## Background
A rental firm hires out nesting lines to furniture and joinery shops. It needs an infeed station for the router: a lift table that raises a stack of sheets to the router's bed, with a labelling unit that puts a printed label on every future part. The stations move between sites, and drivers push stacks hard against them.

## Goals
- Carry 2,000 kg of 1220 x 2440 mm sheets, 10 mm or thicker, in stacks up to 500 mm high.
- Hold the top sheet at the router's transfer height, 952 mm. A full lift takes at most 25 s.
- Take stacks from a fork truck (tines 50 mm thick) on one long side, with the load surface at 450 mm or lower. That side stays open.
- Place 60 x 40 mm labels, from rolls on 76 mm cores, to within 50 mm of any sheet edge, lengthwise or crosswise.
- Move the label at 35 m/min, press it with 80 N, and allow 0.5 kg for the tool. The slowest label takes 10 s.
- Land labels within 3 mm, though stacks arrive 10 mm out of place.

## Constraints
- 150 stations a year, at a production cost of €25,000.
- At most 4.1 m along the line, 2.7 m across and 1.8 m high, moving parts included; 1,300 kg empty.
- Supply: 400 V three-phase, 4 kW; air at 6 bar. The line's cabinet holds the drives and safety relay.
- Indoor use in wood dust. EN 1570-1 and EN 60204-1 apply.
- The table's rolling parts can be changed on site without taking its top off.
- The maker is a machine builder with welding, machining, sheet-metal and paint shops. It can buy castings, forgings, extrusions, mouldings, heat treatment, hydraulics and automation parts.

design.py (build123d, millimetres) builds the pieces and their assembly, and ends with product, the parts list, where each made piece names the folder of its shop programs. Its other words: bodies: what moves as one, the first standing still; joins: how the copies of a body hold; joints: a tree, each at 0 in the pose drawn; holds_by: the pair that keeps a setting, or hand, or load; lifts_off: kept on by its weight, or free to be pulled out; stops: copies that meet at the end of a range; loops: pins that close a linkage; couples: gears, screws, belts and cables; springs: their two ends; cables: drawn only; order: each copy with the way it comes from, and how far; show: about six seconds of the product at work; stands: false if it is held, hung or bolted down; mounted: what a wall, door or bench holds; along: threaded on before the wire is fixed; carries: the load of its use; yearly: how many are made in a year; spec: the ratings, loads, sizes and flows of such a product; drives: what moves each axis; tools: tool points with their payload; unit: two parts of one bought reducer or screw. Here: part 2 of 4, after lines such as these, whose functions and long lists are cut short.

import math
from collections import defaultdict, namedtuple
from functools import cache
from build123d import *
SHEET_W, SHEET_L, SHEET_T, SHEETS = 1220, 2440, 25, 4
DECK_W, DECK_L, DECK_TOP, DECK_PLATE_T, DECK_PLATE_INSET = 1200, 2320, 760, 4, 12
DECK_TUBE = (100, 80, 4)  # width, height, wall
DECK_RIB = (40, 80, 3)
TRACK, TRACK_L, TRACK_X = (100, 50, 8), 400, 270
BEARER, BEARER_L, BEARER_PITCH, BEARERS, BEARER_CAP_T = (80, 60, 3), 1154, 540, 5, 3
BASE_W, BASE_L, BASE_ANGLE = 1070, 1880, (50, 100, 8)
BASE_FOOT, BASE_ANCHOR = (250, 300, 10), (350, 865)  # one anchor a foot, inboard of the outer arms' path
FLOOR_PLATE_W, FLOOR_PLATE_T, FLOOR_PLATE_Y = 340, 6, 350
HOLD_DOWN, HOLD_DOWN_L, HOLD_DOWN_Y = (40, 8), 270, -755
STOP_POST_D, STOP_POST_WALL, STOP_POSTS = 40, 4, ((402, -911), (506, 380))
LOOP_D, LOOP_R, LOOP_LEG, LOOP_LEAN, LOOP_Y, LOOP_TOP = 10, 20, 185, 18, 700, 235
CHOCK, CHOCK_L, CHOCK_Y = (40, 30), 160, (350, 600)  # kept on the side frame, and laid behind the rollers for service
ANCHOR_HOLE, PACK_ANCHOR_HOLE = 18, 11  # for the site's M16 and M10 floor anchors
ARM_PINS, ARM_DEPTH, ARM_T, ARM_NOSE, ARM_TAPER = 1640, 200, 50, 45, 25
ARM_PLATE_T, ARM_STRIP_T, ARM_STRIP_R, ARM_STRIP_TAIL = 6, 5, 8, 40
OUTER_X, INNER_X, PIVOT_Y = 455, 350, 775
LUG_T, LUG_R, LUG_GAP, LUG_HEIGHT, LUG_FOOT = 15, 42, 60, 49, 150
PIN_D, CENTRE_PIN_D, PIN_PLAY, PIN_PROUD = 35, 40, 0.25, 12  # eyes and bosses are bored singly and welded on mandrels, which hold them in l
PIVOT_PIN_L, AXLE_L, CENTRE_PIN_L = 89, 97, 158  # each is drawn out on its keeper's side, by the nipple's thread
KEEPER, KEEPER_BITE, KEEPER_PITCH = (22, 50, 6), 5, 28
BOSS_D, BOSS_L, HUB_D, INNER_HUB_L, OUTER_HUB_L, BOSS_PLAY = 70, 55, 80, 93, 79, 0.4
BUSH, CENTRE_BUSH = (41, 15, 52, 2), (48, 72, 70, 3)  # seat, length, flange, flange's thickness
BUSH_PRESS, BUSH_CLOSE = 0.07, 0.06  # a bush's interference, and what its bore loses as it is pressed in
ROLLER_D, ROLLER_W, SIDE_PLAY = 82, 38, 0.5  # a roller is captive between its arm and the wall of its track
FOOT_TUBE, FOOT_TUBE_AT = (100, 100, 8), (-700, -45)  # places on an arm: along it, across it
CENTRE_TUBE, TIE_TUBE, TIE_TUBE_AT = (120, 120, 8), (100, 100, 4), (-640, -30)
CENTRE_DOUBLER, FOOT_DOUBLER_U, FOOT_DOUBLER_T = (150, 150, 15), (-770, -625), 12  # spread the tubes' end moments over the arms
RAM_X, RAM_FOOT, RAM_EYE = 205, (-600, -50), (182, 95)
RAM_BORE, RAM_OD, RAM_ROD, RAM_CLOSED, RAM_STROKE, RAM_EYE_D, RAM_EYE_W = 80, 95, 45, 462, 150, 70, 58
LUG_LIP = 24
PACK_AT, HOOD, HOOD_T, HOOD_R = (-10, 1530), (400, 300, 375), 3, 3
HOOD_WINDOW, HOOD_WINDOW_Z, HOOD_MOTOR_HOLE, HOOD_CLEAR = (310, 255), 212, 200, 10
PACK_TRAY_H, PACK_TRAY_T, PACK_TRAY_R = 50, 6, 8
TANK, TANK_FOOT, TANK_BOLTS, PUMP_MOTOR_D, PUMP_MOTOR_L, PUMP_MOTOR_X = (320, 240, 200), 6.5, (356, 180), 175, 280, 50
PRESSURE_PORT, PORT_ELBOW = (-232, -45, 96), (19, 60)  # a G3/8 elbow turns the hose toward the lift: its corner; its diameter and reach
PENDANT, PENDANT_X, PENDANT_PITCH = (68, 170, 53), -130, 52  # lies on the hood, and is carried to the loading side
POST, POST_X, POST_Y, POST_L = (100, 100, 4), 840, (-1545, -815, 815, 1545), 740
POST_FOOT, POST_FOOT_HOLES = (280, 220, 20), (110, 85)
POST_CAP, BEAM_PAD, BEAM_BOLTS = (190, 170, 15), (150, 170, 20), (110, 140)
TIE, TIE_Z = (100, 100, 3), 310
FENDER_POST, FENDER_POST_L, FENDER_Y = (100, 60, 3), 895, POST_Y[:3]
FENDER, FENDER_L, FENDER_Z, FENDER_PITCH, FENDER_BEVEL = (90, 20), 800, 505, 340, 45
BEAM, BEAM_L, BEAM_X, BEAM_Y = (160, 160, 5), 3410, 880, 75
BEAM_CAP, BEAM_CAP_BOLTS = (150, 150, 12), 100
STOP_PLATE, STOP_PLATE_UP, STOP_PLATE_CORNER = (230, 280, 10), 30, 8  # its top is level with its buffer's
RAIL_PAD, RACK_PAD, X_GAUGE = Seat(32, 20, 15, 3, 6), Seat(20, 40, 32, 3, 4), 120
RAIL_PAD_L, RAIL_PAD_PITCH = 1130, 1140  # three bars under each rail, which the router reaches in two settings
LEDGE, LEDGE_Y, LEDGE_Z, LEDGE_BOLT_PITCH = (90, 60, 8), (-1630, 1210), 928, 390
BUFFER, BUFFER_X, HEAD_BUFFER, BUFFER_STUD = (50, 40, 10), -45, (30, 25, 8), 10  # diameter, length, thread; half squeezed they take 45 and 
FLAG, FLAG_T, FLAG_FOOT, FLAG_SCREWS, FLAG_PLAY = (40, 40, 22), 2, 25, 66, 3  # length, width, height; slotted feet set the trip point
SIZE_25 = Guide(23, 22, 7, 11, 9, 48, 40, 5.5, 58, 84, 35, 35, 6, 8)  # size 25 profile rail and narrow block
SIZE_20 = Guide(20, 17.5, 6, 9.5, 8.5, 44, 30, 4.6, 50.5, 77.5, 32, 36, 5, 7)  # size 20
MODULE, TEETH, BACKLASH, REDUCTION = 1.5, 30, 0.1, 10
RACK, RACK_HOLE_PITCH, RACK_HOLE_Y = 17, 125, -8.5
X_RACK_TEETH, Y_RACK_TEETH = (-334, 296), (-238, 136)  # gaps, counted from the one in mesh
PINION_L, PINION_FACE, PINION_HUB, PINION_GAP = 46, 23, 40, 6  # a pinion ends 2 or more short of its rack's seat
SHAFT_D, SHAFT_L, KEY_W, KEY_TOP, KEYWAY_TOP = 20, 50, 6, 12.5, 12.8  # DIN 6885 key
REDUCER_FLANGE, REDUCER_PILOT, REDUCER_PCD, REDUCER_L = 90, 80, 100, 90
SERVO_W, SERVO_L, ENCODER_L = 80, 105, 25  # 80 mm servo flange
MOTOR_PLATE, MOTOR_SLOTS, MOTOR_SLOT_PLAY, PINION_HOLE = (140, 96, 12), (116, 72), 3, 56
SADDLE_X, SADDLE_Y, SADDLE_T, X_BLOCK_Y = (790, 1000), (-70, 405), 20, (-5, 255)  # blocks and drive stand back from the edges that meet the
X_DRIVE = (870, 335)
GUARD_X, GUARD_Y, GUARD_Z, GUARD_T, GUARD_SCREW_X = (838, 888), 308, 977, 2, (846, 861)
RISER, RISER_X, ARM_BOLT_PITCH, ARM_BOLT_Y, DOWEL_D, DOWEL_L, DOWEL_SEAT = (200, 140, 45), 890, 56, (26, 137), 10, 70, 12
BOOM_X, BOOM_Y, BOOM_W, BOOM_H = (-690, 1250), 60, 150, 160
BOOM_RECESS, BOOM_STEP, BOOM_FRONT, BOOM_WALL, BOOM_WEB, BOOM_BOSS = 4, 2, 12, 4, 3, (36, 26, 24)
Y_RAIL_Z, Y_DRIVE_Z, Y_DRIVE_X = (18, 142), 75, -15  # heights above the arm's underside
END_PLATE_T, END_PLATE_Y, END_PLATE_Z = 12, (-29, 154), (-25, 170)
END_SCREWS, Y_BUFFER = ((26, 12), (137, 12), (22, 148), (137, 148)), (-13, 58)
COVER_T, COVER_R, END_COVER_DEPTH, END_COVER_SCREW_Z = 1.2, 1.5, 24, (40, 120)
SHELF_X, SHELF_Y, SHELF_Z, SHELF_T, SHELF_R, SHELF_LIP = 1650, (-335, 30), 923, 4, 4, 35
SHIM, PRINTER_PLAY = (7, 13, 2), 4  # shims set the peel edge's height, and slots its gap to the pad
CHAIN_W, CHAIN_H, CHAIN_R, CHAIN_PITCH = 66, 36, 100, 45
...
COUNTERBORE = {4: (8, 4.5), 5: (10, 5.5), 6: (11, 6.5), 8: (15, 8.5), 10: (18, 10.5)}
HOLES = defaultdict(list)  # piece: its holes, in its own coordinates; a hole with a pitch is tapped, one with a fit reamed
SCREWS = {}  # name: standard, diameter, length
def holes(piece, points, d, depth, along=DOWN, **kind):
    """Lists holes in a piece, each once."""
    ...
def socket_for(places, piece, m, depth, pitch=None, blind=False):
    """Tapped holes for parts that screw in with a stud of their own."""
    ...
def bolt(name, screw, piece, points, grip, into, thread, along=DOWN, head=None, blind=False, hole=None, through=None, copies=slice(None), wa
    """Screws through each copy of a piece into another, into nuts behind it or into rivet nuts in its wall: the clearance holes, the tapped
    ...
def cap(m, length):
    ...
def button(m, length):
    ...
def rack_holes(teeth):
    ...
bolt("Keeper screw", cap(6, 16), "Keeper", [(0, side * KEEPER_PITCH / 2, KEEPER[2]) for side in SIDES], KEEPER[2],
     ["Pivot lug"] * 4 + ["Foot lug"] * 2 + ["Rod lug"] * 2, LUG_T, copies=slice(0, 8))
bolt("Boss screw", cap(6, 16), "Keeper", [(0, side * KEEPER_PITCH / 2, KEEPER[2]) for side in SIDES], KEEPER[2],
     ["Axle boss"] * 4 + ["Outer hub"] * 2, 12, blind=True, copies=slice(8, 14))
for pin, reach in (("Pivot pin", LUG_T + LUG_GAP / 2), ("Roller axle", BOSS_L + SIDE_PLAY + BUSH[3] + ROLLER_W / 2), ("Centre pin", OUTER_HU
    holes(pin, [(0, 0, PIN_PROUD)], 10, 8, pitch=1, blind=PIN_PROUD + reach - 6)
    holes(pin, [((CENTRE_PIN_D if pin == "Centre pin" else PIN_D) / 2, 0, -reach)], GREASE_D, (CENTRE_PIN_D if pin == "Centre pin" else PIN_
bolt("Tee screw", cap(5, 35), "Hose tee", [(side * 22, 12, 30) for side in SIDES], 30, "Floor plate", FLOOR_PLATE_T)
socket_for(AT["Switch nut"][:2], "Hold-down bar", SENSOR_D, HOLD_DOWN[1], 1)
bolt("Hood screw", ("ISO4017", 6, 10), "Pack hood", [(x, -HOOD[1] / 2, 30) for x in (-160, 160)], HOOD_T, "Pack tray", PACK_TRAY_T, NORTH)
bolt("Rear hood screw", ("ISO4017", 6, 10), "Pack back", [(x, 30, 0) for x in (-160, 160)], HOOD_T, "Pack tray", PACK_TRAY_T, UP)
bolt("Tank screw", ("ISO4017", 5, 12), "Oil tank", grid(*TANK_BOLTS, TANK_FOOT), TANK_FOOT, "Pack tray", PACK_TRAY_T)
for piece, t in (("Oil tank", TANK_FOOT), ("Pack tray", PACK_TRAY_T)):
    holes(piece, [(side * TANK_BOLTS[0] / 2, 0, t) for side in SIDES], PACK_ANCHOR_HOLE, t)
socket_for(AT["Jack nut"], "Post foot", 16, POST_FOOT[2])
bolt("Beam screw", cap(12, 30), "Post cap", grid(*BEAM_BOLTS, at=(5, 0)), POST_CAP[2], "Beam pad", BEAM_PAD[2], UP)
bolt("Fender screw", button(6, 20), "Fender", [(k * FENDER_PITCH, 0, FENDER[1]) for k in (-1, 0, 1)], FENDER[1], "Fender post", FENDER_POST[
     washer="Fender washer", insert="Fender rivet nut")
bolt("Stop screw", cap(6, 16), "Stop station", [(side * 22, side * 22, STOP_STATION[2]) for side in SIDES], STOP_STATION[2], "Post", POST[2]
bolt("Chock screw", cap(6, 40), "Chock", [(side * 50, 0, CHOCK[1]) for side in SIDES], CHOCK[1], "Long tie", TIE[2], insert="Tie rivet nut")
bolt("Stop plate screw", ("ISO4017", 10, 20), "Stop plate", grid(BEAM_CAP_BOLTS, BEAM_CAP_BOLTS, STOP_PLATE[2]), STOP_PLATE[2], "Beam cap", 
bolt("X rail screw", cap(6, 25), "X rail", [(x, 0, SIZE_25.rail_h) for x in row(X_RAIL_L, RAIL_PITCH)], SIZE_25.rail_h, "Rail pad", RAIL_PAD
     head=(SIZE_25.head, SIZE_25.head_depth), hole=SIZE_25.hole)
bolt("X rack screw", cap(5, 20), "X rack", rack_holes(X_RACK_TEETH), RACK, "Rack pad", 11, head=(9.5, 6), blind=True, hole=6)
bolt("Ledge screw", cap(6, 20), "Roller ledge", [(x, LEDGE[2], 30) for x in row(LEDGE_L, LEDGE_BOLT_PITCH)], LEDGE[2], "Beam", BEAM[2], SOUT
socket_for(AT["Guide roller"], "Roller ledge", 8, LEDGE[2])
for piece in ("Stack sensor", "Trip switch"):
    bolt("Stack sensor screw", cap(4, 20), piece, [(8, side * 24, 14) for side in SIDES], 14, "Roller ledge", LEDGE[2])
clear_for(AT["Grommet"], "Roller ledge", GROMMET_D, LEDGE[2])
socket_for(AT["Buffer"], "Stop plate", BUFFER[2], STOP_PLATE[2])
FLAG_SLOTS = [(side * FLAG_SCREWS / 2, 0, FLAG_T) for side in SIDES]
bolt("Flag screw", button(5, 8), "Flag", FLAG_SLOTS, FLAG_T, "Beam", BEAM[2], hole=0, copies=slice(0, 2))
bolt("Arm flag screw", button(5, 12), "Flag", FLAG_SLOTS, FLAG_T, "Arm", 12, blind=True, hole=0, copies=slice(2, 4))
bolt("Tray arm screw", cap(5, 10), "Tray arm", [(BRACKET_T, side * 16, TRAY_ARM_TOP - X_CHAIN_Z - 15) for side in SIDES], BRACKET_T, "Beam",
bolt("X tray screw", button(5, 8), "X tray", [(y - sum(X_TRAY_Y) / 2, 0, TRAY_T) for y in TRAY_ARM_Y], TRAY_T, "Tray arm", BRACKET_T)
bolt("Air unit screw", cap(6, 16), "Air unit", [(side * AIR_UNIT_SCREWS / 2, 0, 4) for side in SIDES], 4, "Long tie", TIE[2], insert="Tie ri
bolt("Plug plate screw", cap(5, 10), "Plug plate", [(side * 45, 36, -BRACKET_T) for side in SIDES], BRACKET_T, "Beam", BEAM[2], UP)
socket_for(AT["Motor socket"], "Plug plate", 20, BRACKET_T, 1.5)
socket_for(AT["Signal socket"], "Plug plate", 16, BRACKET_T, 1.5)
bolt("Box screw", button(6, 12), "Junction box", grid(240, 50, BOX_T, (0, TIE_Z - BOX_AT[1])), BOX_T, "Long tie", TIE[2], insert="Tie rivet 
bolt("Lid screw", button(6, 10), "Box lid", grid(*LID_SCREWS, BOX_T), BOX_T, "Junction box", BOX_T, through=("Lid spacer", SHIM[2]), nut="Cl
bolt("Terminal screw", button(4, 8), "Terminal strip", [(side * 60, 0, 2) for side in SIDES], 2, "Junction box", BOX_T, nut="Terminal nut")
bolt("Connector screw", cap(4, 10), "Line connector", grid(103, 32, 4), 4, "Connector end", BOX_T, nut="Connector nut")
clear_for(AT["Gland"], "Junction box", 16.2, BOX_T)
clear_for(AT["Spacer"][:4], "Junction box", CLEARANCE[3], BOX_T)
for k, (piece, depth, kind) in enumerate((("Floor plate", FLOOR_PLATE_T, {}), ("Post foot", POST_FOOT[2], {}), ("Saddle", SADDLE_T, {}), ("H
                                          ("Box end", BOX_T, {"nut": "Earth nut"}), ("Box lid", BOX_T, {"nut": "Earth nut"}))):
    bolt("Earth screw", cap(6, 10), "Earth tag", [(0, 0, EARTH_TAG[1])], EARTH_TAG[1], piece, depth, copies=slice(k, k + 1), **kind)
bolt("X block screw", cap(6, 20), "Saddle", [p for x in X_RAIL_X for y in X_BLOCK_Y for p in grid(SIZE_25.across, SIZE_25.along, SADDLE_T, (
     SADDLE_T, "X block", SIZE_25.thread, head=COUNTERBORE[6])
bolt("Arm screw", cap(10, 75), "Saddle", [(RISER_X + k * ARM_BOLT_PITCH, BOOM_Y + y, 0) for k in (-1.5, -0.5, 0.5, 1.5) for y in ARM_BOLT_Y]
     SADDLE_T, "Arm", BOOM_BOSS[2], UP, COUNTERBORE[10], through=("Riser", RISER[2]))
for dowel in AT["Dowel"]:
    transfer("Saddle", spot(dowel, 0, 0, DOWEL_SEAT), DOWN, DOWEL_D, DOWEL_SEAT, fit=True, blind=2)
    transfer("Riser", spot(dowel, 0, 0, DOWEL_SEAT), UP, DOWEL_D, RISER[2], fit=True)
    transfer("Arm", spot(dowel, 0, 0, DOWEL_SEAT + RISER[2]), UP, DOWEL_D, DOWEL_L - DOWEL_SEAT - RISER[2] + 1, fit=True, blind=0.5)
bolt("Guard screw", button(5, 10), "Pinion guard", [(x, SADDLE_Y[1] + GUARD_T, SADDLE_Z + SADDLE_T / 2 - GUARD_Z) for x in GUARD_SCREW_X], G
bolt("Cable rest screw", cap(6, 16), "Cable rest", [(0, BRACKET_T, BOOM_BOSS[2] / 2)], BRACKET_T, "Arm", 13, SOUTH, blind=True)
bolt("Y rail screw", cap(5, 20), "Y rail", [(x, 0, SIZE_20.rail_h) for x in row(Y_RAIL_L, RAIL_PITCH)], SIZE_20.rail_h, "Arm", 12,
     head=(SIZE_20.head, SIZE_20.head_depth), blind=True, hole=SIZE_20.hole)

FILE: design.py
bolt("Y rack screw", cap(5, 20), "Y rack", rack_holes(Y_RACK_TEETH), RACK, "Arm", BOOM_FRONT, head=(9.5, 6), hole=6)
bolt("Tip screw", cap(8, 25), "Tip plate", [(y, z, 0) for y, z in END_SCREWS], END_PLATE_T, "Arm", 15, UP, blind=True)
bolt("Root screw", cap(8, 25), "Root plate", [(y, z, END_PLATE_T) for y, z in END_SCREWS], END_PLATE_T, "Arm", 15, blind=True)
END_COVER_HALF = (END_PLATE_Y[1] - END_PLATE_Y[0]) / 2 + COVER_T
for name, side in (("End cover screw", -1), ("Second end cover screw", 1)):
    bolt(name, button(4, 8), "End cover", [(side * END_COVER_HALF, z, END_COVER_DEPTH - END_PLATE_T / 2) for z in END_COVER_SCREW_Z], COVER_T,
         ["Tip plate", "Root plate"], 9, (-side, 0, 0), blind=True)
socket_for(AT["Head buffer"][:1], "Tip plate", HEAD_BUFFER[2], END_PLATE_T)
socket_for(AT["Head buffer"][1:], "Root plate", HEAD_BUFFER[2], END_PLATE_T)
bolt("Shelf screw", button(5, 16), "Printer shelf", [(BOOM_X[1] + END_PLATE_T / 2, y, SHELF_T) for y in (-240, -130, -10)], SHELF_T, "Root plate", 14, blind=True)
bolt("Shelf tab screw", cap(8, 20), "Printer shelf", [(SADDLE_X[1] + SHELF_T, y, SADDLE_Z + SADDLE_T / 2 - SHELF_Z + SHELF_T) for y in (-45, 0)], SHELF_T, "Saddle", 18, WEST, blind=True)
bolt("Printer screw", cap(6, 20), "Printer shelf", PRINTER_BOLTS, SHELF_T, "Printer chassis", 14, UP, hole=0, through=("Printer shim", SHIM[2]), washer="Printer washer")
bolt("Assist screw", cap(4, 12), "Assist tube", [(x, 0, 6) for x in (-72, -56)], 6, "Printer chassis", 9)
bolt("Assist valve screw", cap(4, 10), "Assist valve", [(0, side * 24, 5) for side in SIDES], 5, "Printer shelf", SHELF_T)
bolt("X tow screw", cap(8, 20), "X tow bracket", [(BRACKET_T, side * 55, SADDLE_Z + SADDLE_T / 2 - X_CHAIN_Z - CHAIN_RISE) for side in SIDES], BRACKET_T, "Saddle", 18, WEST, blind=True)
socket_for(AT["Switch nut"][2:5], "X tow bracket", SENSOR_D, BRACKET_T, 1)
bolt("Y tray screw", button(5, 10), "Y tray", [(x, BOOM_Y + ARM_BOLT_Y[1] - Y_CHAIN_Y, Y_TRAY_DROP + TRAY_T) for x in row(Y_TRAY_X[1] - Y_TRAY_X[0], 270)], TRAY_T, "Arm", 10, blind=True)
for axis in "XY":
    bolt(f"{axis} chain screw", button(5, 12), f"{axis} chain end", [(-20, side * 18, 4) for side in SIDES], 4, f"{axis} tray", TRAY_T, copies=slice(0, 1), nut="Chain nut")
    bolt(f"{axis} chain tow screw", button(5, 10), f"{axis} chain end", [(-20, side * 18, 4) for side in SIDES], 4, f"{axis} tow bracket", BRACKET_T, copies=slice(1, 2))
# drives
REDUCER_BOLTS = round(REDUCER_PCD / math.sqrt(2), 2)
bolt("Reducer screw", cap(6, 16), "Motor plate", grid(REDUCER_BOLTS, REDUCER_BOLTS), MOTOR_PLATE[2], "Reducer", 12, UP, COUNTERBORE[6])
bolt("X mesh screw", cap(6, 25), "Motor plate", grid(*MOTOR_SLOTS, MOTOR_PLATE[2]), MOTOR_PLATE[2], "Saddle", SADDLE_T, hole=0, copies=slice(0, 1), washer="X mesh washer")
bolt("Y mesh screw", cap(6, 25), "Motor plate", grid(*MOTOR_SLOTS, MOTOR_PLATE[2]), MOTOR_PLATE[2], "Y plate", Y_PLATE_T, hole=0, copies=slice(1, 2), washer="Y mesh washer")
holes("Pinion", [(PINION_HUB / 2, 0, PINION_L - 14)], 6, PINION_HUB / 2 - KEYWAY_TOP, WEST, pitch=PITCH[6])
# head
bolt("Y block screw", cap(5, 12), "Y plate", [p for z in Y_RAIL_Z for x in Y_BLOCK_X for p in grid(SIZE_20.along, SIZE_20.across, Y_PLATE_T, (x, z))],
     Y_PLATE_T, "Y block", SIZE_20.thread, head=COUNTERBORE[5])
bolt("Striker screw", cap(5, 35), "Striker", [(0, side * 16, STRIKER[2]) for side in SIDES], STRIKER[2], "Y plate", Y_PLATE_T, head=COUNTERBORE[5])
bolt("Z mount screw", cap(6, 20), "Y plate", [(Z_MOUNT_X + Z_MOUNT_T / 2, z, 0) for z in (45, 120, 195)], Y_PLATE_T, "Z mount", 16, UP, COUNTERBORE[6], blind=True)
bolt("Head shelf screw", cap(6, 16), "Head shelf", [(x, Y_PLATE_BACK - Y_PLATE_T / 2, HEAD_SHELF_T) for x in (-45, 15, 75, 135)], HEAD_SHELF_T, "Y plate", 14, head=COUNTERBORE[6], blind=True)
bolt("Cover screw", button(4, 8), "Head cover", [(Y_PLATE_BACK - Y_PLATE_T / 2, BOOM_Z + z, 0) for z in (10, 170)], COVER_T, "Y plate", 9, UP, blind=True)
bolt("Cover top screw", button(4, 8), "Head cover", [(198, HEAD_SHELF_Z + HEAD_SHELF_T / 2, 0)], COVER_T, "Head shelf", 9, UP, blind=True)
bolt("Cover front screw", button(4, 8), "Head cover", [(HEAD_COVER_Y[0], z, Z_MOUNT_X + Z_MOUNT_T / 2 - HEAD_X[0] + COVER_T) for z in (1250, 1385)], COVER_T, "Z mount", 9, EAST, blind=True)
bolt("Y tow screw", cap(5, 12), "Y tow bracket", [(32, side * 18, BRACKET_T) for side in SIDES], BRACKET_T, "Head shelf", HEAD_SHELF_T)
bolt("Valve screw", cap(4, 25), "Valve island", [(side * 42, 0, 18) for side in SIDES], 18, "Head shelf", HEAD_SHELF_T)
bolt("Ejector screw", cap(4, 12), "Ejector", [(0, side * 24, 5) for side in SIDES], 5, "Head shelf", HEAD_SHELF_T)
bolt("Nozzle screw", cap(4, 25), "Air nozzle", [(side * 10, 0, 16) for side in SIDES], 16, "Z mount", Z_MOUNT_T)
for k, (piece, depth, blind) in enumerate((("Z mount", Z_MOUNT_T, False), ("Arm", 12, True))):
    bolt("Edge sensor screw", cap(4, 30), "Edge sensor", [(side * 16, 0, EDGE_SENSOR[2]) for side in SIDES], EDGE_SENSOR[2], piece, depth, blind=blind, copies=slice(k, k + 1))
socket_for(AT["Greaser"], "Head shelf", 10, HEAD_SHELF_T, 1)
socket_for(AT["Switch nut"][5:], "Head shelf", SENSOR_D, HEAD_SHELF_T, 1)
socket_for(AT["Spacer"][4:], "Head shelf", 3, HEAD_SHELF_T)
bolt("Z cylinder screw", cap(5, 40), "Z cylinder", [(Z_BODY[0] / 2, side * 14, z) for side in SIDES for z in (30, 150)], Z_BODY[0], "Z mount", Z_MOUNT_T, WEST, COUNTERBORE[5])
bolt("Bracket screw", cap(5, 12), "Swivel bracket", grid(18, 70, at=(Z_AXIS_X - PAD_AT[0], 0)), SWIVEL_BRACKET[2], "Z rod", Z_TOOL[2], UP, COUNTERBORE[5])
bolt("Swivel screw", cap(5, 12), "Swivel bracket", [(0, side * 30, 0) for side in SIDES], SWIVEL_BRACKET[2], "Swivel body", 10, UP, COUNTERBORE[5])
bolt("Carrier screw", cap(4, 20), "Pad carrier", [(0, side * 10, 0) for side in SIDES], CARRIER_T, "Swivel table", 10, UP)
holes("Pad carrier", grid(*PAD_SCREWS), 4, CARRIER_T, UP, pitch=PITCH[4], head=SPRING_POCKET)
holes("Pad", grid(*PAD_SCREWS), 5.1, PAD[2], UP, fit=True, head=PAD_RECESS)
socket_for(AT["Pad fitting"], "Pad", 5, 6, blind=PAD[1] / 2 - 3)
holes("Pad", [(0, 0, 0)], PAD_GROOVE[0], PAD[2] / 2, UP)
SCREWS["Board screw"] = cap(3, 6)
AT["Board screw"] = [board * Pos(*point) for board in BOARDS for point in grid(*BOARD_HOLES, BOARD[2])]
holes("Board", grid(*BOARD_HOLES, BOARD[2]), 3.2, BOARD[2])


# ---------------------------------------------------------------- features that many pieces share
LOW = (Align.CENTER, Align.CENTER, Align.MIN)
CUT = Mode.SUBTRACT
DRILL_POINT = math.tan(math.radians(31))


def core_of(hole):
    """The diameter and depth that a hole is drilled to."""
    return hole.d - hole.pitch - 0.2 * hole.fit, hole.depth + (3 * hole.pitch if hole.blind is True else hole.blind)


def drill(piece):
    """Cuts a piece's listed holes out of the part that is being built."""
    kinds = defaultdict(list)
    for hole in HOLES[piece]:
        kinds[hole._replace(at=None, along=None)].append(facing(hole.at, -Vector(hole.along)))
    for hole, places in kinds.items():
        r, (core, deep) = hole.d / 2, core_of(hole)
        mouth = [(hole.head[0] / 2, 0), (hole.head[0] / 2, -hole.head[1]), (r, -hole.head[1])] if hole.head else [(r, 0)]
        floor = [(core / 2, -hole.depth), (core / 2, -deep), (0, -deep - core / 2 * DRILL_POINT)] if hole.blind else [(0, -hole.depth)]
        tool = Solid.revolve(Face(Wire.make_polygon([(x, 0, z) for x, z in ((0, 0), *mouth, (r, -hole.depth), *floor)])), 360, Axis.Z)
        with Locations(*places):
            add(tool, clean=False, mode=CUT)


def block(x, y, z, mode=Mode.ADD):
    """A box between these bounds."""
    with Locations((sum(x) / 2, sum(y) / 2, sum(z) / 2)):
        Box(abs(x[1] - x[0]), abs(y[1] - y[0]), abs(z[1] - z[0]), mode=mode)


def about(size):
    return -size / 2, size / 2


def peg(points, d, length, along=UP, mode=Mode.ADD):
    """Cylinders that start at these points."""
    with Locations(*[facing(point, along) for point in points]):
        Cylinder(d / 2, length, align=LOW, mode=mode)


def hexagon(flats, z, height, mode=Mode.ADD):
    with BuildSketch(Plane.XY.offset(z)) as outline:
        RegularPolygon(flats / 2, 6, major_radius=False)
    extrude(outline.sketch, amount=height, mode=mode)


def turned(profile, mode=Mode.ADD):
    """A profile of (radius, z), revolved about z."""
    with BuildSketch(Plane.XZ) as half:
        Polygon(*profile, align=None)
    revolve(half.sketch, Axis.Z, mode=mode)


def outline_of(corners, plane=Plane.XY):
    """A sketch through corners (x, y) or (x, y, radius)."""
    with BuildSketch(plane) as sketch:
        Polygon(*[corner[:2] for corner in corners], align=None)
        for x, y, radius in (corner for corner in corners if len(corner) > 2):
            fillet(sketch.vertices().sort_by_distance((x, y, 0))[0], radius)
    return sketch.sketch


def slab(w, h, t, radius=0, at=(0, 0), z=0):
    """A rectangular plate with rounded corners."""
    with BuildSketch(Plane.XY.offset(z)) as outline, Locations(at):
        RectangleRounded(w, h, radius) if radius else Rectangle(w, h)
    extrude(outline.sketch, amount=t)


def folded(line, t, radius, plane, width):
    """A strip bent along this centre line, and as wide to both sides of the plane."""
    with BuildSketch(plane) as section:
        with BuildLine():
            FilletPolyline(*line, radius=radius + t / 2)
        trace(line_width=t)
    extrude(section.sketch, amount=width / 2, both=True)


def flange(start, end, height, t, radius, way=1):
    """A right-angled flange on the edge of a plate that lies on z = 0; the plate is to the left of the edge."""
    edge = Vector(*end) - Vector(*start)
    out = edge.normalized().cross(Vector(UP))
    plane = Plane((*start, t / 2), x_dir=out, z_dir=out.cross(Vector(0, 0, way)))
    with BuildSketch(plane) as section:
        with Locations((0, radius + t / 2)):
            Circle(radius + t)
            Circle(radius, mode=CUT)
            Rectangle(radius + t, radius + t, align=(Align.MIN, Align.MAX), mode=Mode.INTERSECT)
        with Locations((radius, radius + t / 2)):
            Rectangle(t, height - radius - t, align=(Align.MIN, Align.MIN))
    extrude(section.sketch, amount=edge.length, dir=edge.normalized())


def screw_slots(points, m, play, t):
    """Slots along x through a plate on z = 0, which let a screw shift by play each way."""
    with BuildSketch() as slots, Locations(*[point[:2] for point in points]):
        SlotCenterToCenter(2 * play, CLEARANCE[m])
    extrude(slots.sketch, amount=t, mode=CUT)


def eye(corners):
    """A lug's outline: a round eye about the origin, joined by tangents to corners that run anticlockwise."""
    turns = [math.atan2(y, x) + side * math.acos(LUG_R / math.hypot(x, y)) for (x, y), side in zip((corners[0], corners[-1]), SIDES)]
    crown = turns[1] + (turns[0] - turns[1]) % math.tau / 2
    first, last, middle = [(LUG_R * math.cos(turn), LUG_R * math.sin(turn)) for turn in (*turns, crown)]
    with BuildSketch() as sketch:
        with BuildLine():
            Polyline(first, *corners, last)
            ThreePointArc(last, middle, first)
        make_face()
        Circle(PIN_D / 2, mode=CUT)
    return sketch.sketch


def sleeve_profile(outside, bore, length, edge=1):
    """A ring from z = 0 down, with all four edges chamfered."""
    a, b = bore / 2, outside / 2
    return [(a + edge, 0), (b - edge, 0), (b, -edge), (b, edge - length), (b - edge, -length), (a + edge, -length), (a, edge - length), (a, -edge)]


def box_tube(section, length, piece=None, mitred=False):
    """A length of rectangular hollow section along x."""
    w, h, wall = section
    reach = length / 2 + w / 2 * mitred
    with BuildPart() as tube:
        with BuildSketch(Plane.YZ):
            RectangleRounded(w, h, 2 * wall)
            RectangleRounded(w - 2 * wall, h - 2 * wall, wall, mode=CUT)
        extrude(amount=reach, both=True)
        for side in SIDES * mitred:
            split(bisect_by=Plane((side * length / 2, 0, 0), z_dir=(-side, -1, 0)))
        drill(piece)
    return tube.part


def angle_bar(section, length, piece=None, mitred=False):
    """A length of angle along x, its heel on the axis."""
    w, h, wall = section
    with BuildPart() as bar:
        with BuildSketch(Plane.YZ):
            Polygon((0, 0), (w, 0), (w, wall), (wall, wall), (wall, h), (0, h), align=None)
        extrude(amount=length / 2, both=True)
        for side in SIDES * mitred:
            split(bisect_by=Plane((side * length / 2, 0, 0), z_dir=(-side, -1, 0)))
        drill(piece)
    return bar.part


def flat_bar(section, length, piece):
    """A length of flat bar along x, lying on z = 0."""
    with BuildPart() as bar:
        Box(length, *section, align=LOW)
        drill(piece)
    return bar.part


def plate(size, piece=None, radius=0, at=(0, 0)):
    """A rectangular plate with its listed holes."""
    with BuildPart() as part:
        slab(*size, radius, at)
        drill(piece)
    return part.part


# ---------------------------------------------------------------- base
def make_base_foot():
    w, length, t = BASE_FOOT
    with BuildPart() as foot:
        slab(w, length, t, 5, (w / 2, length / 2), -t / 2)
        with Locations((BASE_W / 2 - BASE_ANCHOR[0], BASE_L / 2 - BASE_ANCHOR[1])):
            Hole(ANCHOR_HOLE / 2)
    return foot.part


def make_base_side():
    return angle_bar(BASE_ANGLE, BASE_L, mitred=True)


def make_base_end():
    return angle_bar(BASE_ANGLE, BASE_W, mitred=True)


def make_floor_plate():
    return plate((BASE_W - 2 * BASE_ANGLE[0], FLOOR_PLATE_W, FLOOR_PLATE_T), "Floor plate")


def make_hold_down_bar():
    return flat_bar(HOLD_DOWN, HOLD_DOWN_L, "Hold-down bar")


def make_stop_post():
    with BuildPart() as post:
        with BuildSketch():
            Circle(STOP_POST_D / 2)
            Circle(STOP_POST_D / 2 - STOP_POST_WALL, mode=CUT)
        extrude(amount=STOP_POST_L)
    return post.part


def make_lifting_loop():
    with BuildPart() as loop:
        with BuildLine() as path:
            crown = CenterArc((0, 0), LOOP_R, LOOP_LEAN, 180 - 2 * LOOP_LEAN)
            PolarLine(crown @ 0, LOOP_LEG, LOOP_LEAN - 90)
            PolarLine(crown @ 1, LOOP_LEG, -LOOP_LEAN - 90)
        with BuildSketch(Plane(path.wire() @ 0, z_dir=path.wire() % 0)):
            Circle(LOOP_D / 2)
        sweep(path=path.wire())
    return loop.part


def make_chock():
    return flat_bar(CHOCK, CHOCK_L, "Chock")


def make_pivot_lug():
    half, land = LUG_FOOT / 2, LUG_HEIGHT - 8
    with BuildPart() as lug:
        extrude(eye([(land, -half), (LUG_HEIGHT, -half), (LUG_HEIGHT, half), (land, half)]), amount=LUG_T / 2, both=True)
        drill("Pivot lug")
    return lug.part


# ---------------------------------------------------------------- scissors
def arm_edge(inset):
    """Half of an arm's outline, moved in by inset: a long edge from nose to knee, then the taper to the other nose."""
    r, taper = ARM_NOSE - inset, math.radians(ARM_TAPER)
    nose = Vector(-PIN_U - r * math.sin(taper), -PIN_V + r * math.cos(taper))
    top = ARM_DEPTH / 2 - inset
    return Vector(PIN_U, top), Vector(nose.X + (top - nose.Y) / math.tan(taper), top), nose, Vector(-PIN_U - r, -PIN_V), Vector(-PIN_U, -top)


def make_arm_plate():
    start, knee, nose, tip, end = arm_edge(0)
    with BuildPart() as side:
        with BuildSketch():
            with BuildLine():
                for way in SIDES:
                    FilletPolyline(start * way, knee * way, nose * way, radius=ARM_STRIP_R + ARM_STRIP_T)
                    ThreePointArc(nose * way, tip * way, end * way)
            make_face()
            with Locations((PIN_U, PIN_V), (-PIN_U, -PIN_V)):
                Circle((BOSS_D + BOSS_PLAY) / 2, mode=CUT)
            Circle((HUB_D + BOSS_PLAY) / 2, mode=CUT)
        extrude(amount=ARM_PLATE_T / 2, both=True)
    return side.part


def make_arm_strip():
    """Half of the rim between an arm's two plates."""
    start, knee, nose, tip, end = arm_edge(ARM_STRIP_T / 2)
    with BuildPart() as strip:
        with BuildSketch():
            with BuildLine():
                FilletPolyline(start - Vector(ARM_STRIP_TAIL + 1, 0), knee, nose, radius=ARM_STRIP_R + ARM_STRIP_T / 2)
                ThreePointArc(nose, tip, end)
                Line(end, end + Vector(ARM_STRIP_TAIL, 0))
            trace(line_width=ARM_STRIP_T)
        extrude(amount=ARM_T / 2 - ARM_PLATE_T, both=True)
    return strip.part


SLEEVES = {  # outside, bore, length
    "Pivot boss": (BOSS_D, BUSH[0], BOSS_L),
    "Axle boss": (BOSS_D, PIN_D, BOSS_L),
    "Outer hub": (HUB_D, CENTRE_PIN_D, OUTER_HUB_L),
    "Inner hub": (HUB_D, CENTRE_BUSH[0], INNER_HUB_L),
    "Roller": (ROLLER_D, BUSH[0], ROLLER_W),
}


def sleeve(piece):
    with BuildPart() as ring:
        turned(sleeve_profile(*SLEEVES[piece]))
        drill(piece)
    return ring.part


def make_pivot_boss():
    return sleeve("Pivot boss")


def make_axle_boss():
    return sleeve("Axle boss")


def make_outer_hub():
    return sleeve("Outer hub")


def make_inner_hub():
    return sleeve("Inner hub")


def make_roller():
    return sleeve("Roller")


def flanged_bush(bore, size):
    """Pressed in up to its flange, which is the thrust washer."""
    seat, length, rim, t = size
    a, b = (bore + BUSH_CLOSE) / 2, (seat + BUSH_PRESS) / 2
    with BuildPart() as bush:
        turned([(a + 0.5, t), (rim / 2, t), (rim / 2, 0), (b, 0), (b, 1 - length), (b - 0.5, -length), (a + 0.5, -length), (a, 0.5 - length), (a, t - 0.5)])
    return bush.part


def make_bush():
    return flanged_bush(PIN_D, BUSH)


def make_centre_bush():
    return flanged_bush(CENTRE_PIN_D, CENTRE_BUSH)


def pin(piece, d, length):
    """A ground pin with a slot for its keeper and a greaseway."""
    r = (d - PIN_PLAY) / 2
    with BuildPart() as part:
        turned([(0, PIN_PROUD), (r - 1, PIN_PROUD), (r, PIN_PROUD - 1), (r, 2 - length), (r - 1, -length), (0, -length)])
        with BuildSketch(Plane.XZ), Locations((d / 2 - KEEPER_BITE - 0.2, KEEPER[2] / 2)):
            RectangleRounded(d, KEEPER[2] + 0.4, 0.5, align=(Align.MIN, Align.CENTER))
        extrude(amount=d, both=True, mode=CUT)
        drill(piece)
    return part.part


def make_pivot_pin():
    return pin("Pivot pin", PIN_D, PIVOT_PIN_L)


def make_roller_axle():
    return pin("Roller axle", PIN_D, AXLE_L)


def make_centre_pin():
    return pin("Centre pin", CENTRE_PIN_D, CENTRE_PIN_L)


def make_keeper():
    return plate(KEEPER, "Keeper", 4)


def make_foot_doubler():
    """Follows the arm's taper, from edge to edge."""
    nose = arm_edge(ARM_STRIP_T)[2]
    top = [(u, nose.Y + (u - nose.X) * math.tan(math.radians(ARM_TAPER)), 5) for u in FOOT_DOUBLER_U]
    with BuildPart() as doubler:
        extrude(outline_of([(u, -ARM_DEPTH / 2, 5) for u in FOOT_DOUBLER_U] + top[::-1]), amount=FOOT_DOUBLER_T / 2, both=True)
    return doubler.part


def make_centre_doubler():
    with BuildPart() as doubler:
        slab(*CENTRE_DOUBLER, 16, z=-CENTRE_DOUBLER[2] / 2)
        Hole((HUB_D + BOSS_PLAY) / 2)
    return doubler.part


def make_foot_tube():
    return box_tube(FOOT_TUBE, 2 * (OUTER_X - FOOT_DOUBLER_T) - ARM_T)


def make_centre_tube():
    return box_tube(CENTRE_TUBE, 2 * (INNER_X - CENTRE_DOUBLER[2]) - ARM_T)


def make_tie_tube():
    return box_tube(TIE_TUBE, 2 * INNER_X - ARM_T)


def make_foot_lug():
    """Stands on the foot tube's back, with a lip over its top."""
    u, v = FOOT_TUBE_AT[0] - RAM_FOOT[0], FOOT_TUBE_AT[1] - RAM_FOOT[1]
    back, top, bottom = u + FOOT_TUBE[0] / 2, v + FOOT_TUBE[1] / 2, v - FOOT_TUBE[1] / 2
    with BuildPart() as lug:
        extrude(eye([(back, top + LUG_LIP), (u, top + LUG_LIP / 2), (u, top), (back, top), (back, bottom)]), amount=LUG_T / 2, both=True)
        drill("Foot lug")
    return lug.part


def make_rod_lug():
    """A horn that forks over the centre tube."""
    (u, v), half = (-size for size in RAM_EYE), CENTRE_TUBE[0] / 2
    fork = [(u - half / 2, v + half + LUG_LIP), (u - half / 2, v + half), (u + half, v + half), (u + half, v - half), (u, v - half), (u, v - half - LUG_LIP),
            (u + half + LUG_LIP, v - half - LUG_LIP)]
    with BuildPart() as lug:
        extrude(eye(fork), amount=LUG_T / 2, both=True)
        drill("Rod lug")
    return lug.part


def make_cylinder_barrel():
    """Bought: single-acting, with a burst valve in its G3/8 port."""
    with BuildPart() as barrel:
        turned([(0, 50), (RAM_OD / 2 - 4, 50), (RAM_OD / 2, 54), (RAM_OD / 2, 345), (RAM_OD / 2 + 3, 345), (RAM_OD / 2 + 3, 372), (RAM_OD / 2 - 8, 378),
                (RAM_ROD / 2 + 0.05, 378), (RAM_ROD / 2 + 0.05, 112 + RAM_STROKE), (RAM_BORE / 2, 112 + RAM_STROKE), (RAM_BORE / 2, 70), (0, 70)])
        block(about(RAM_EYE_W - 8), about(RAM_EYE_D - 10), (0, 50))
        peg([(-RAM_EYE_W / 2, 0, 0)], RAM_EYE_D, RAM_EYE_W, EAST)
        peg([(-RAM_EYE_W / 2, 0, 0)], PIN_D, RAM_EYE_W, EAST, CUT)
        peg([(RAM_BORE / 2 + 2, 0, 85)], 26, 36, EAST)
    return barrel.part


def make_cylinder_rod():
    piston = 72 - RAM_CLOSED
    with BuildPart() as rod:
        turned([(0, -20), (RAM_ROD / 2, -20), (RAM_ROD / 2, piston + 40), (RAM_BORE / 2 - 0.05, piston + 40), (RAM_BORE / 2 - 0.05, piston), (0, piston)])
        peg([(-RAM_EYE_W / 2, 0, 0)], RAM_EYE_D, RAM_EYE_W, EAST)
        peg([(-RAM_EYE_W / 2, 0, 0)], PIN_D, RAM_EYE_W, EAST, CUT)
    return rod.part

def make_hose_tee():
    with BuildPart() as tee:
        block(about(60), about(40), (0, 30))
        peg([(0, 20, 15)], 19, 18, NORTH)
        peg([(side * 14, -20, 15) for side in SIDES], 19, 18, SOUTH)
        drill("Hose tee")
    return tee.part


# ---------------------------------------------------------------- deck
def make_deck_plate():
    return plate((DECK_W - 2 * DECK_PLATE_INSET, DECK_L - 2 * DECK_PLATE_INSET, DECK_PLATE_T), radius=5)


def make_deck_side():
    return box_tube(DECK_TUBE, DECK_L - DECK_TUBE[0], mitred=True)


def make_deck_end():
    return box_tube(DECK_TUBE, DECK_W - DECK_TUBE[0], mitred=True)


def make_deck_cross_tube():
    return box_tube(DECK_RIB, DECK_CROSS_L)


def make_deck_rib():
    return box_tube(DECK_RIB, DECK_RIB_L)


def make_deck_track():
    w, h, wall = TRACK
    with BuildPart() as track:
        with BuildSketch(Plane.YZ):
            Rectangle(w, h, align=(Align.CENTER, Align.MIN))
            with Locations((0, wall)):
                Rectangle(w - 2 * wall, h, align=(Align.CENTER, Align.MIN), mode=CUT)
        extrude(amount=TRACK_L / 2, both=True)
    return track.part


def make_bearer():
    return box_tube(BEARER, BEARER_L)


def make_bearer_cap():
    return plate((BEARER[0] - BEARER[2], BEARER[1] - BEARER[2], BEARER_CAP_T), radius=5)


def make_sheet():
    return plate((SHEET_W, SHEET_L, SHEET_T))


# ---------------------------------------------------------------- power unit
def make_pack_tray():
    half, t = HOOD[1] / 2 - HOOD_T - PACK_TRAY_T / 2, PACK_TRAY_T
    with BuildPart() as tray:
        folded([(-half, PACK_TRAY_H), (-half, t / 2), (half, t / 2), (half, PACK_TRAY_H)], t, PACK_TRAY_R, Plane.YZ, HOOD[0])
        drill("Pack tray")
    return tray.part


def make_pack_hood():
    """Front and top; the back is welded on, as a U so deep strikes the brake's ram"""
    half, top = (HOOD[1] - HOOD_T) / 2, HOOD[2] - HOOD_T / 2
    with BuildPart() as hood:
        folded([(-half, HOOD_CLEAR), (-half, top), (HOOD[1] / 2, top)], HOOD_T, HOOD_R, Plane.YZ, HOOD[0])
        with BuildSketch(Plane.XZ), Locations((0, HOOD_WINDOW_Z)):
            RectangleRounded(*HOOD_WINDOW, 12)
        extrude(amount=HOOD[1], mode=CUT)
        peg([(PUMP_MOTOR_X, 0, top - HOOD_T)], HOOD_MOTOR_HOLE, 2 * HOOD_T, mode=CUT)
        drill("Pack hood")
    return hood.part


def make_pack_back():
    with BuildPart() as back:
        block(about(HOOD[0]), (HOOD_CLEAR, HOOD[2] - HOOD_T), (0, HOOD_T))
        with BuildSketch(), Locations((0, HOOD_WINDOW_Z)):
            RectangleRounded(*HOOD_WINDOW, 12)
        extrude(amount=HOOD_T, mode=CUT)
        drill("Pack back")
    return back.part


def make_oil_tank():
    """Bought power pack: the tank with its filler and breather."""
    w, d, h = TANK
    with BuildPart() as tank:
        slab(w, d, h, 12)
        slab(w + 64, d - 20, TANK_FOOT, 6)
        block(about(w - 12), about(d - 12), (TANK_FOOT, h - 6), CUT)
        peg([(PUMP_MOTOR_X, 0, h - 6)], 110, 6, mode=CUT)
        peg([(-105, 70, h)], 48, 35)
        peg([(-100, -d / 2, 130)], 30, 5, SOUTH)
        drill("Oil tank")
    return tank.part


def make_pump_motor():
    """The motor, with the gear pump and its strainer hanging in the oil."""
    r, foot = PUMP_MOTOR_D / 2, TANK[2]
    with BuildPart() as motor:
        with Locations((PUMP_MOTOR_X, 0, foot)):
            Cylinder(r + 5, 14, align=LOW)
            Cylinder(r - 10, PUMP_MOTOR_L - 60, align=LOW)
        with BuildSketch(Plane((PUMP_MOTOR_X, 0, foot + 35))), PolarLocations(r - 6, 20):
            Rectangle(12, 4)
        extrude(amount=PUMP_MOTOR_L - 120)
        peg([(PUMP_MOTOR_X, 0, foot + PUMP_MOTOR_L - 80)], PUMP_MOTOR_D + 4, 80)
        block((PUMP_MOTOR_X + r - 14, PUMP_MOTOR_X + r + 40), about(90), (foot + 55, foot + 145))
        peg([(PUMP_MOTOR_X, 0, foot)], 100, 30, DOWN)
        block((PUMP_MOTOR_X - 35, PUMP_MOTOR_X + 35), about(80), (foot - 110, foot - 30))
        peg([(PUMP_MOTOR_X, 0, foot - 110)], 55, 65, DOWN)
    return motor.part


def make_valve_block():
    """Relief, check and lowering valves in one stack, with the pressure port and its elbow below; a flow regulator behind the lowering valve sets the deck's speed down at any load."""
    foot = TANK[2]
    with BuildPart() as valves:
        block((-265, -75), (-100, 10), (foot, foot + 45))
        for k in range(3):
            block((-262, -205), (-96, 6), (foot + 50 + 38 * k, foot + 83 + 38 * k))
            peg([(-233, -96, foot + 66 + 38 * k)], 22, 8, SOUTH)
        block((-255, -212), (-88, -2), (foot - 85, foot + 150))
        block((-265, -200), (-100, 10), (foot - 90, foot - 25))
        peg([(*PRESSURE_PORT[:2], foot - 90)], 22, 25, DOWN)
        peg([PRESSURE_PORT], *PORT_ELBOW, SOUTH)
    return valves.part


def make_lowering_coil():
    with BuildPart() as coil:
        peg([(-265, -10, TANK[2] + 22)], 38, 60, WEST)
        block((-315, -283), (-25, 5), (TANK[2] + 35, TANK[2] + 78))
    return coil.part


def make_pendant():
    """Bought: raise and lower buttons that work only while they are held, beside an emergency stop."""
    with BuildPart() as pendant:
        slab(*PENDANT, 8)
        peg([(0, k * PENDANT_PITCH, PENDANT[2]) for k in (0, 1)], 29, 12)
        peg([(0, PENDANT[1] / 2, PENDANT[2] / 2)], 19, 22, NORTH)
    return pendant.part


# ---------------------------------------------------------------- side frame
def make_post_foot():
    with BuildPart() as foot:
        slab(*POST_FOOT, 10)
        with Locations(*[(k * POST_FOOT_HOLES[0], k * POST_FOOT_HOLES[1]) for k in SIDES]):
            Hole(ANCHOR_HOLE / 2)
        drill("Post foot")
    return foot.part


def make_post():
    return box_tube(POST, POST_L, "Post")


def make_post_cap():
    return plate(POST_CAP, "Post cap", 8)


def make_short_tie():
    return box_tube(TIE, TIE_L[0])


def make_long_tie():
    return box_tube(TIE, TIE_L[1], "Long tie")


def make_fender_post():
    return box_tube(FENDER_POST, FENDER_POST_L, "Fender post")


def make_fender():
    """Guides the stack's edge from the closed deck up to the rollers; its bevel leads a sinking stack back in."""
    (w, t), end = FENDER, FENDER_L / 2
    run = t / 2 * math.tan(math.radians(FENDER_BEVEL))
    with BuildPart() as fender:
        extrude(outline_of([(-end, 0), (end + run, 0), (end - run, t), (-end, t)], Plane.XZ), amount=w / 2, both=True)
        drill("Fender")
    return fender.part


def make_beam():
    return box_tube(BEAM, BEAM_L, "Beam")


def make_beam_pad():
    return plate(BEAM_PAD, "Beam pad", 8)


def make_beam_cap():
    return plate(BEAM_CAP, "Beam cap", 8)


def make_stop_plate():
    return plate(STOP_PLATE, "Stop plate", STOP_PLATE_CORNER, (0, STOP_PLATE_UP))


def seat_bar(seat, carried, length, piece):
    """A bar along x, with a milled seat for a rail or rack of this width, which is pushed against the shoulder."""
    back, top = -carried / 2 - seat.shoulder, seat.h + seat.step
    with BuildPart() as bar:
        block(about(length), (back, back + seat.w), (0, top))
        block(about(length), (-carried / 2, back + seat.w), (seat.h, top), CUT)
        drill(piece)
    return bar.part


def make_rail_pad():
    return seat_bar(RAIL_PAD, SIZE_25.rail_w, RAIL_PAD_L, "Rail pad")


RACK_PAD_L = round((X_RACK_TEETH[1] - X_RACK_TEETH[0]) * TOOTH_PITCH, -1)


def make_rack_pad():
    return seat_bar(RACK_PAD, 2 * (RACK - MODULE + RACK_HOLE_Y), RACK_PAD_L, "Rack pad")


def make_roller_ledge():
    return angle_bar(LEDGE, LEDGE_L, "Roller ledge")


def make_flag():
    """What a limit switch sees at the end of travel."""
    length, w, h = FLAG
    half = [(length / 2, h - FLAG_T / 2), (length / 2, FLAG_T / 2), (length / 2 + FLAG_FOOT, FLAG_T / 2)]
    with BuildPart() as flag:
        folded([(-x, z) for x, z in reversed(half)] + half, FLAG_T, FLAG_T, Plane.XZ, w)
        screw_slots(FLAG_SLOTS, 5, FLAG_PLAY, FLAG_T)
    return flag.part


def make_tray_arm():
    t, reach = BRACKET_T, X_CHAIN_X + X_TRAY_W / 2 - BEAM_X - BEAM[0] / 2
    with BuildPart() as arm:
        folded([(t / 2, TRAY_ARM_TOP - X_CHAIN_Z), (t / 2, -t / 2), (reach, -t / 2)], t, BRACKET_R, Plane.XZ, TRAY_ARM_W)
        drill("Tray arm")
    return arm.part


def make_x_tray():
    half, t = (X_TRAY_W - TRAY_T) / 2, TRAY_T
    with BuildPart() as tray:
        folded([(-half, TRAY_H), (-half, t / 2), (half, t / 2), (half, TRAY_H)], t, X_TRAY_R, Plane.YZ, X_TRAY_Y[1] - X_TRAY_Y[0])
        drill("X tray")
    return tray.part


def make_y_tray():
    """Hangs from the arm's top by a flange."""
    half, t = (TRAY_W - TRAY_T) / 2, TRAY_T
    top, edge = Y_TRAY_DROP + t / 2, BOOM_Y + BOOM_W - Y_TRAY_LAP - Y_CHAIN_Y
    with BuildPart() as tray:
        folded([(edge, top), (-half, top), (-half, t / 2), (half, t / 2), (half, TRAY_H)], t, TRAY_R, Plane.YZ, Y_TRAY_X[1] - Y_TRAY_X[0])
        drill("Y tray")
    return tray.part


def make_cable_rest():
    """The cables between the two chains are tied to it."""
    (w, reach, h), t = CABLE_REST, BRACKET_T
    with BuildPart() as rest:
        folded([(t / 2, 0), (t / 2, h - t / 2), (reach, h - t / 2)], t, BRACKET_R, Plane.YZ, w)
        drill("Cable rest")
    return rest.part


def make_plug_plate():
    """Hangs under the beam; the screened motor, encoder and data cables end in its sockets."""
    (w, foot, drop), t = PLUG_PLATE, BRACKET_T
    with BuildPart() as bracket:
        folded([(foot, -t / 2), (t / 2, -t / 2), (t / 2, -drop)], t, BRACKET_R, Plane.YZ, w)
        drill("Plug plate")
    return bracket.part


def make_junction_box():
    """Back, top and bottom, with a lip at each edge for the lid's gasket."""
    t, edge, front = BOX_T, (BOX[1] - BOX_T) / 2, BOX[2] - BOX_T / 2
    half = [(edge, t / 2), (edge, front), (BOX[1] / 2 - BOX_LIP, front)]
    with BuildPart() as box:
        folded([(-y, z) for y, z in reversed(half)] + half, t, BOX_R, Plane.YZ, BOX[0])
        drill("Junction box")
    return box.part


def box_end_outline():
    """Fills the box's section, and comes level with its lips."""
    inside, lip, under = BOX[1] / 2 - BOX_T, BOX[1] / 2 - BOX_LIP, BOX[2] - BOX_T
    half = [(inside, BOX_T, BOX_R), (inside, under, BOX_R), (lip, under), (lip, BOX[2])]
    return outline_of(half + [(-x, *rest) for x, *rest in reversed(half)])


def make_box_end():
    with BuildPart() as end:
        extrude(box_end_outline(), amount=BOX_T)
        drill("Box end")
    return end.part


def make_connector_end():
    with BuildPart() as end:
        extrude(box_end_outline(), amount=BOX_T)
        with BuildSketch(), Locations((0, CONNECTOR_Z)):
            Rectangle(*CONNECTOR_WINDOW)  # for a size 16B housing
        extrude(amount=BOX_T, mode=CUT)
        drill("Connector end")
    return end.part


def make_box_lid():
    return plate((*BOX[:2], BOX_T), "Box lid", 4)


def make_lid_gasket():
    with BuildPart() as gasket:
        with BuildSketch():
            RectangleRounded(*BOX[:2], 4)
            RectangleRounded(BOX[0] - 2 * GASKET_END_W, BOX[1] - 2 * BOX_LIP, 4, mode=CUT)
            with GridLocations(*LID_SCREWS, 2, 2):
                Circle(SHIM[1] / 2 + 0.5, mode=CUT)
        extrude(amount=GASKET_T)
    return gasket.part


def make_base_board():
    return plate(BOARD, "Board", BOARD_R)


def make_head_board():
    return plate(BOARD, "Board", BOARD_R)


# ---------------------------------------------------------------- guides and drives
def rail_section(size, play=0):
    a, h = size.rail_w / 2 + play, size.rail_h
    side = [(a, 0), (a, 0.3 * h), (a - 3, 0.45 * h), (a - 3, 0.6 * h), (a, 0.75 * h), (a, h - 1), (a - 1, h + play)]
    return outline_of(side + [(-y, z) for y, z in reversed(side)], Plane.YZ)


def rail(piece, size, length):
    with BuildPart() as part:
        extrude(rail_section(size), amount=length / 2, both=True)
        drill(piece)
    return part.part


def guide_block(piece, size):
    """Steel body, ball returns and wipers."""
    with BuildPart() as part:
        block(about(size.body), about(size.w), (size.clear, size.h))
        block(about(size.length), about(size.w - 2), (size.clear, size.h - 1.5))
        extrude(rail_section(size, 0.04), amount=size.length, both=True, mode=CUT)
        drill(piece)
    return part.part


def rack(piece, teeth):
    """Bought: straight teeth, with a gap on the origin."""
    slope, tip, root = math.tan(math.radians(20)), MODULE, -1.25 * MODULE
    gap = [(side * (TOOTH_PITCH / 4 + y * slope), y) for side, y in ((1, tip), (1, root), (-1, root), (-1, tip))]
    edge = [(k * TOOTH_PITCH + x, y) for k in range(teeth[1], teeth[0] - 1, -1) for x, y in gap][2:-2]
    with BuildPart() as part:
        extrude(Face(Wire.make_polygon([(edge[0][0], tip - RACK), *edge, (edge[-1][0], tip - RACK)])), amount=RACK, dir=UP, clean=False)
        drill(piece)
    return part.part


def make_pinion():
    base, root, tip = PITCH_R * math.cos(math.radians(20)), PITCH_R - 1.25 * MODULE, PITCH_R + MODULE

    def flank(r, side, tooth):
        roll = [math.acos(min(base / at, 1)) for at in (PITCH_R, r)]
        half = (TOOTH_PITCH / 2 - BACKLASH) / 2 / PITCH_R + math.tan(roll[0]) - roll[0] - math.tan(roll[1]) + roll[1]
        turn = tooth * math.tau / TEETH + side * half
        return r * math.cos(turn), r * math.sin(turn)

    with BuildPart() as pinion:
        with BuildSketch():
            with BuildLine():
                for tooth in range(TEETH):
                    for side in SIDES:
                        ThreePointArc(*[flank(r, side, tooth) for r in (root, PITCH_R, tip)])
                    RadiusArc(flank(tip, 1, tooth), flank(tip, -1, tooth), tip)
                    RadiusArc(flank(root, -1, tooth + 1), flank(root, 1, tooth), root)
            make_face()
        extrude(amount=PINION_FACE)
        turned([(0, PINION_FACE), (PINION_HUB / 2, PINION_FACE), (PINION_HUB / 2, PINION_L - 1), (PINION_HUB / 2 - 1, PINION_L), (0, PINION_L)])
        turned([(0, 0), (SHAFT_D / 2, 0), (SHAFT_D / 2, PINION_L - 0.5), (SHAFT_D / 2 + 0.5, PINION_L), (0, PINION_L)], CUT)
        block((0, KEYWAY_TOP), about(KEY_W), (0, PINION_L), CUT)
        drill("Pinion")
    return pinion.part


def make_motor_plate():
    with BuildPart() as part:
        slab(*MOTOR_PLATE, 5)
        Hole(REDUCER_PILOT / 2, MOTOR_PLATE[2])
        screw_slots(grid(*MOTOR_SLOTS), 6, MOTOR_SLOT_PLAY, MOTOR_PLATE[2])
        drill("Motor plate")
    return part.part


def make_reducer():
    """Bought geared servo: the reducer's housing, with its ring gear."""
    with BuildPart() as housing:
        slab(REDUCER_FLANGE, REDUCER_FLANGE, 14, 6)
        peg([(0, 0, -3)], REDUCER_PILOT - 0.04, REDUCER_L - 20)
        slab(SERVO_W, SERVO_W, 28, 6, z=REDUCER_L - 28)
        turned([(0, -3), (12.55, -3), (12.55, 24), (31, 24), (31, 56), (20, 56), (20, REDUCER_L), (0, REDUCER_L)], CUT)
        drill("Reducer")
    return housing.part


def make_reducer_shaft():
    """The planet carrier and its keyed output shaft."""
    r = SHAFT_D / 2 - 0.01
    with BuildPart() as shaft:
        turned([(0, -SHAFT_L), (r - 1, -SHAFT_L), (r, 1 - SHAFT_L), (r, -PINION_GAP), (12.5, -PINION_GAP), (12.5, 24.2), (30, 24.2), (30, 36), (0, 36)])
        with PolarLocations(17, 3), Locations((0, 0, 36)):
            Cylinder(13, 16, align=LOW)
        block((0, KEY_TOP), about(KEY_W - 0.03), (4 - SHAFT_L, -PINION_GAP - 4))
    return shaft.part


def make_servo():
    """The servo's stator and end shields, with encoder cap and both plugs."""
    end = REDUCER_L + SERVO_L
    with BuildPart() as case:
        with BuildSketch(Plane.XY.offset(REDUCER_L)) as section:
            Rectangle(SERVO_W, SERVO_W)
            chamfer(section.vertices(), 12)
        extrude(amount=SERVO_L)
        slab(SERVO_W, SERVO_W, 9, 6, z=REDUCER_L)
        peg([(0, 0, end)], SERVO_W - 10, ENCODER_L)
        block((30, SERVO_W / 2 + 12), about(24), (end - 35, end - 12))
        block((25, SERVO_W / 2 + 6), about(20), (end + 3, end + 20))
        turned([(0, REDUCER_L), (9.55, REDUCER_L), (9.55, REDUCER_L + 16), (21, REDUCER_L + 16), (21, end - 14), (7.55, end - 14), (7.55, end + 2), (22, end + 2), (22, end + 12), (0, end + 12)], CUT)
    return case.part


def make_servo_rotor():
    """Magnet rotor, encoder disc, and the clamping hub with the sun pinion."""
    end = REDUCER_L + SERVO_L
    with BuildPart() as rotor:
        turned([(0, 37), (3.5, 37), (3.5, 58), (17, 58), (17, 82), (9.5, 82), (9.5, REDUCER_L + 16.2), (20.5, REDUCER_L + 16.2), (20.5, end - 14.2), (7.5, end - 14.2),
                (7.5, end + 5), (20, end + 5), (20, end + 7), (0, end + 7)])
    return rotor.part


def chain_bend():
    """Bought energy chain: the links in its bend, which rolls along the tray at half the axis's speed."""
    mid, links = CHAIN_H / 2, round(math.pi * CHAIN_R / CHAIN_PITCH)
    turns = [math.pi * k / links for k in range(links + 1)]
    pins = ([Vector(-k * CHAIN_PITCH, mid) for k in (4, 3, 2, 1)] + [Vector(CHAIN_R * math.sin(turn), mid + CHAIN_R * (1 - math.cos(turn))) for turn in turns]
            + [Vector(-CHAIN_PITCH, mid + CHAIN_RISE)])
    places = [Location((a + b) / 2, math.degrees(math.atan2((b - a).Y, (b - a).X))) for a, b in zip(pins, pins[1:])]
    notch = [(-CHAIN_PITCH / 2 + 3, 0.6), (-CHAIN_PITCH / 2 + 9, 1), (CHAIN_PITCH / 2 - 9, 1), (CHAIN_PITCH / 2 - 3, 0.6)]
    outer, inner = ([spot(link, u, side * v * mid, 0) for link in places for u, v in notch] for side in SIDES)
    cheek = Face(Wire.make_polygon(outer + inner[::-1]))
    bars = [link * Face(Wire.make_polygon([(u, v + side * (mid - 4)) for u, v in ((-10, -0.8), (10, -0.8), (10, 0.8), (-10, 0.8))])) for link in places for side in SIDES]
    with BuildPart() as bend:
        for side in SIDES:
            extrude(Plane.XZ.offset(side * (CHAIN_W / 2 - 3) - 3) * cheek, amount=6, dir=SOUTH)
        extrude([Plane.XZ.offset(4 - CHAIN_W / 2) * bar for bar in bars], amount=CHAIN_W - 8, dir=SOUTH)
    return bend.part


def chain_end(piece):
    """The chain's end link. The straight runs change their length, and are drawn with the cables."""
    with BuildPart() as end:
        block((-32, -2), about(CHAIN_W - 2), (0, 4))
        for side in SIDES:
            block((-32, 8), (side * (CHAIN_W / 2 - 5), side * (CHAIN_W / 2 - 1)), (1, CHAIN_H - 4))
        drill(piece)
    return end.part


# ---------------------------------------------------------------- saddle and arm
def make_saddle():
    with BuildPart() as saddle:
        slab(SADDLE_X[1] - SADDLE_X[0], SADDLE_Y[1] - SADDLE_Y[0], SADDLE_T, 5, (sum(SADDLE_X) / 2, sum(SADDLE_Y) / 2))
        peg([(*X_DRIVE, 0)], PINION_HOLE, SADDLE_T, mode=CUT)
        drill("Saddle")
    return saddle.part


def make_pinion_guard():
    """Hangs from the saddle's edge, and shuts in the X pinion on all sides but the rack's."""
    (west, east), north, t = GUARD_X, SADDLE_Y[1] - GUARD_T, GUARD_T
    corners = [(east, north), (west, north), (west, GUARD_Y), (east, GUARD_Y)]
    with BuildPart() as guard:
        extrude(outline_of(corners), amount=t)
        for start, end, top in zip(corners, corners[1:], (SADDLE_TOP - 2, SADDLE_Z - 2, SADDLE_Z - 2)):
            flange(start, end, top - GUARD_Z, t, t)
        drill("Pinion guard")
    return guard.part


def make_riser():
    with BuildPart() as riser:
        Box(*RISER, align=LOW)
        drill("Riser")
    return riser.part
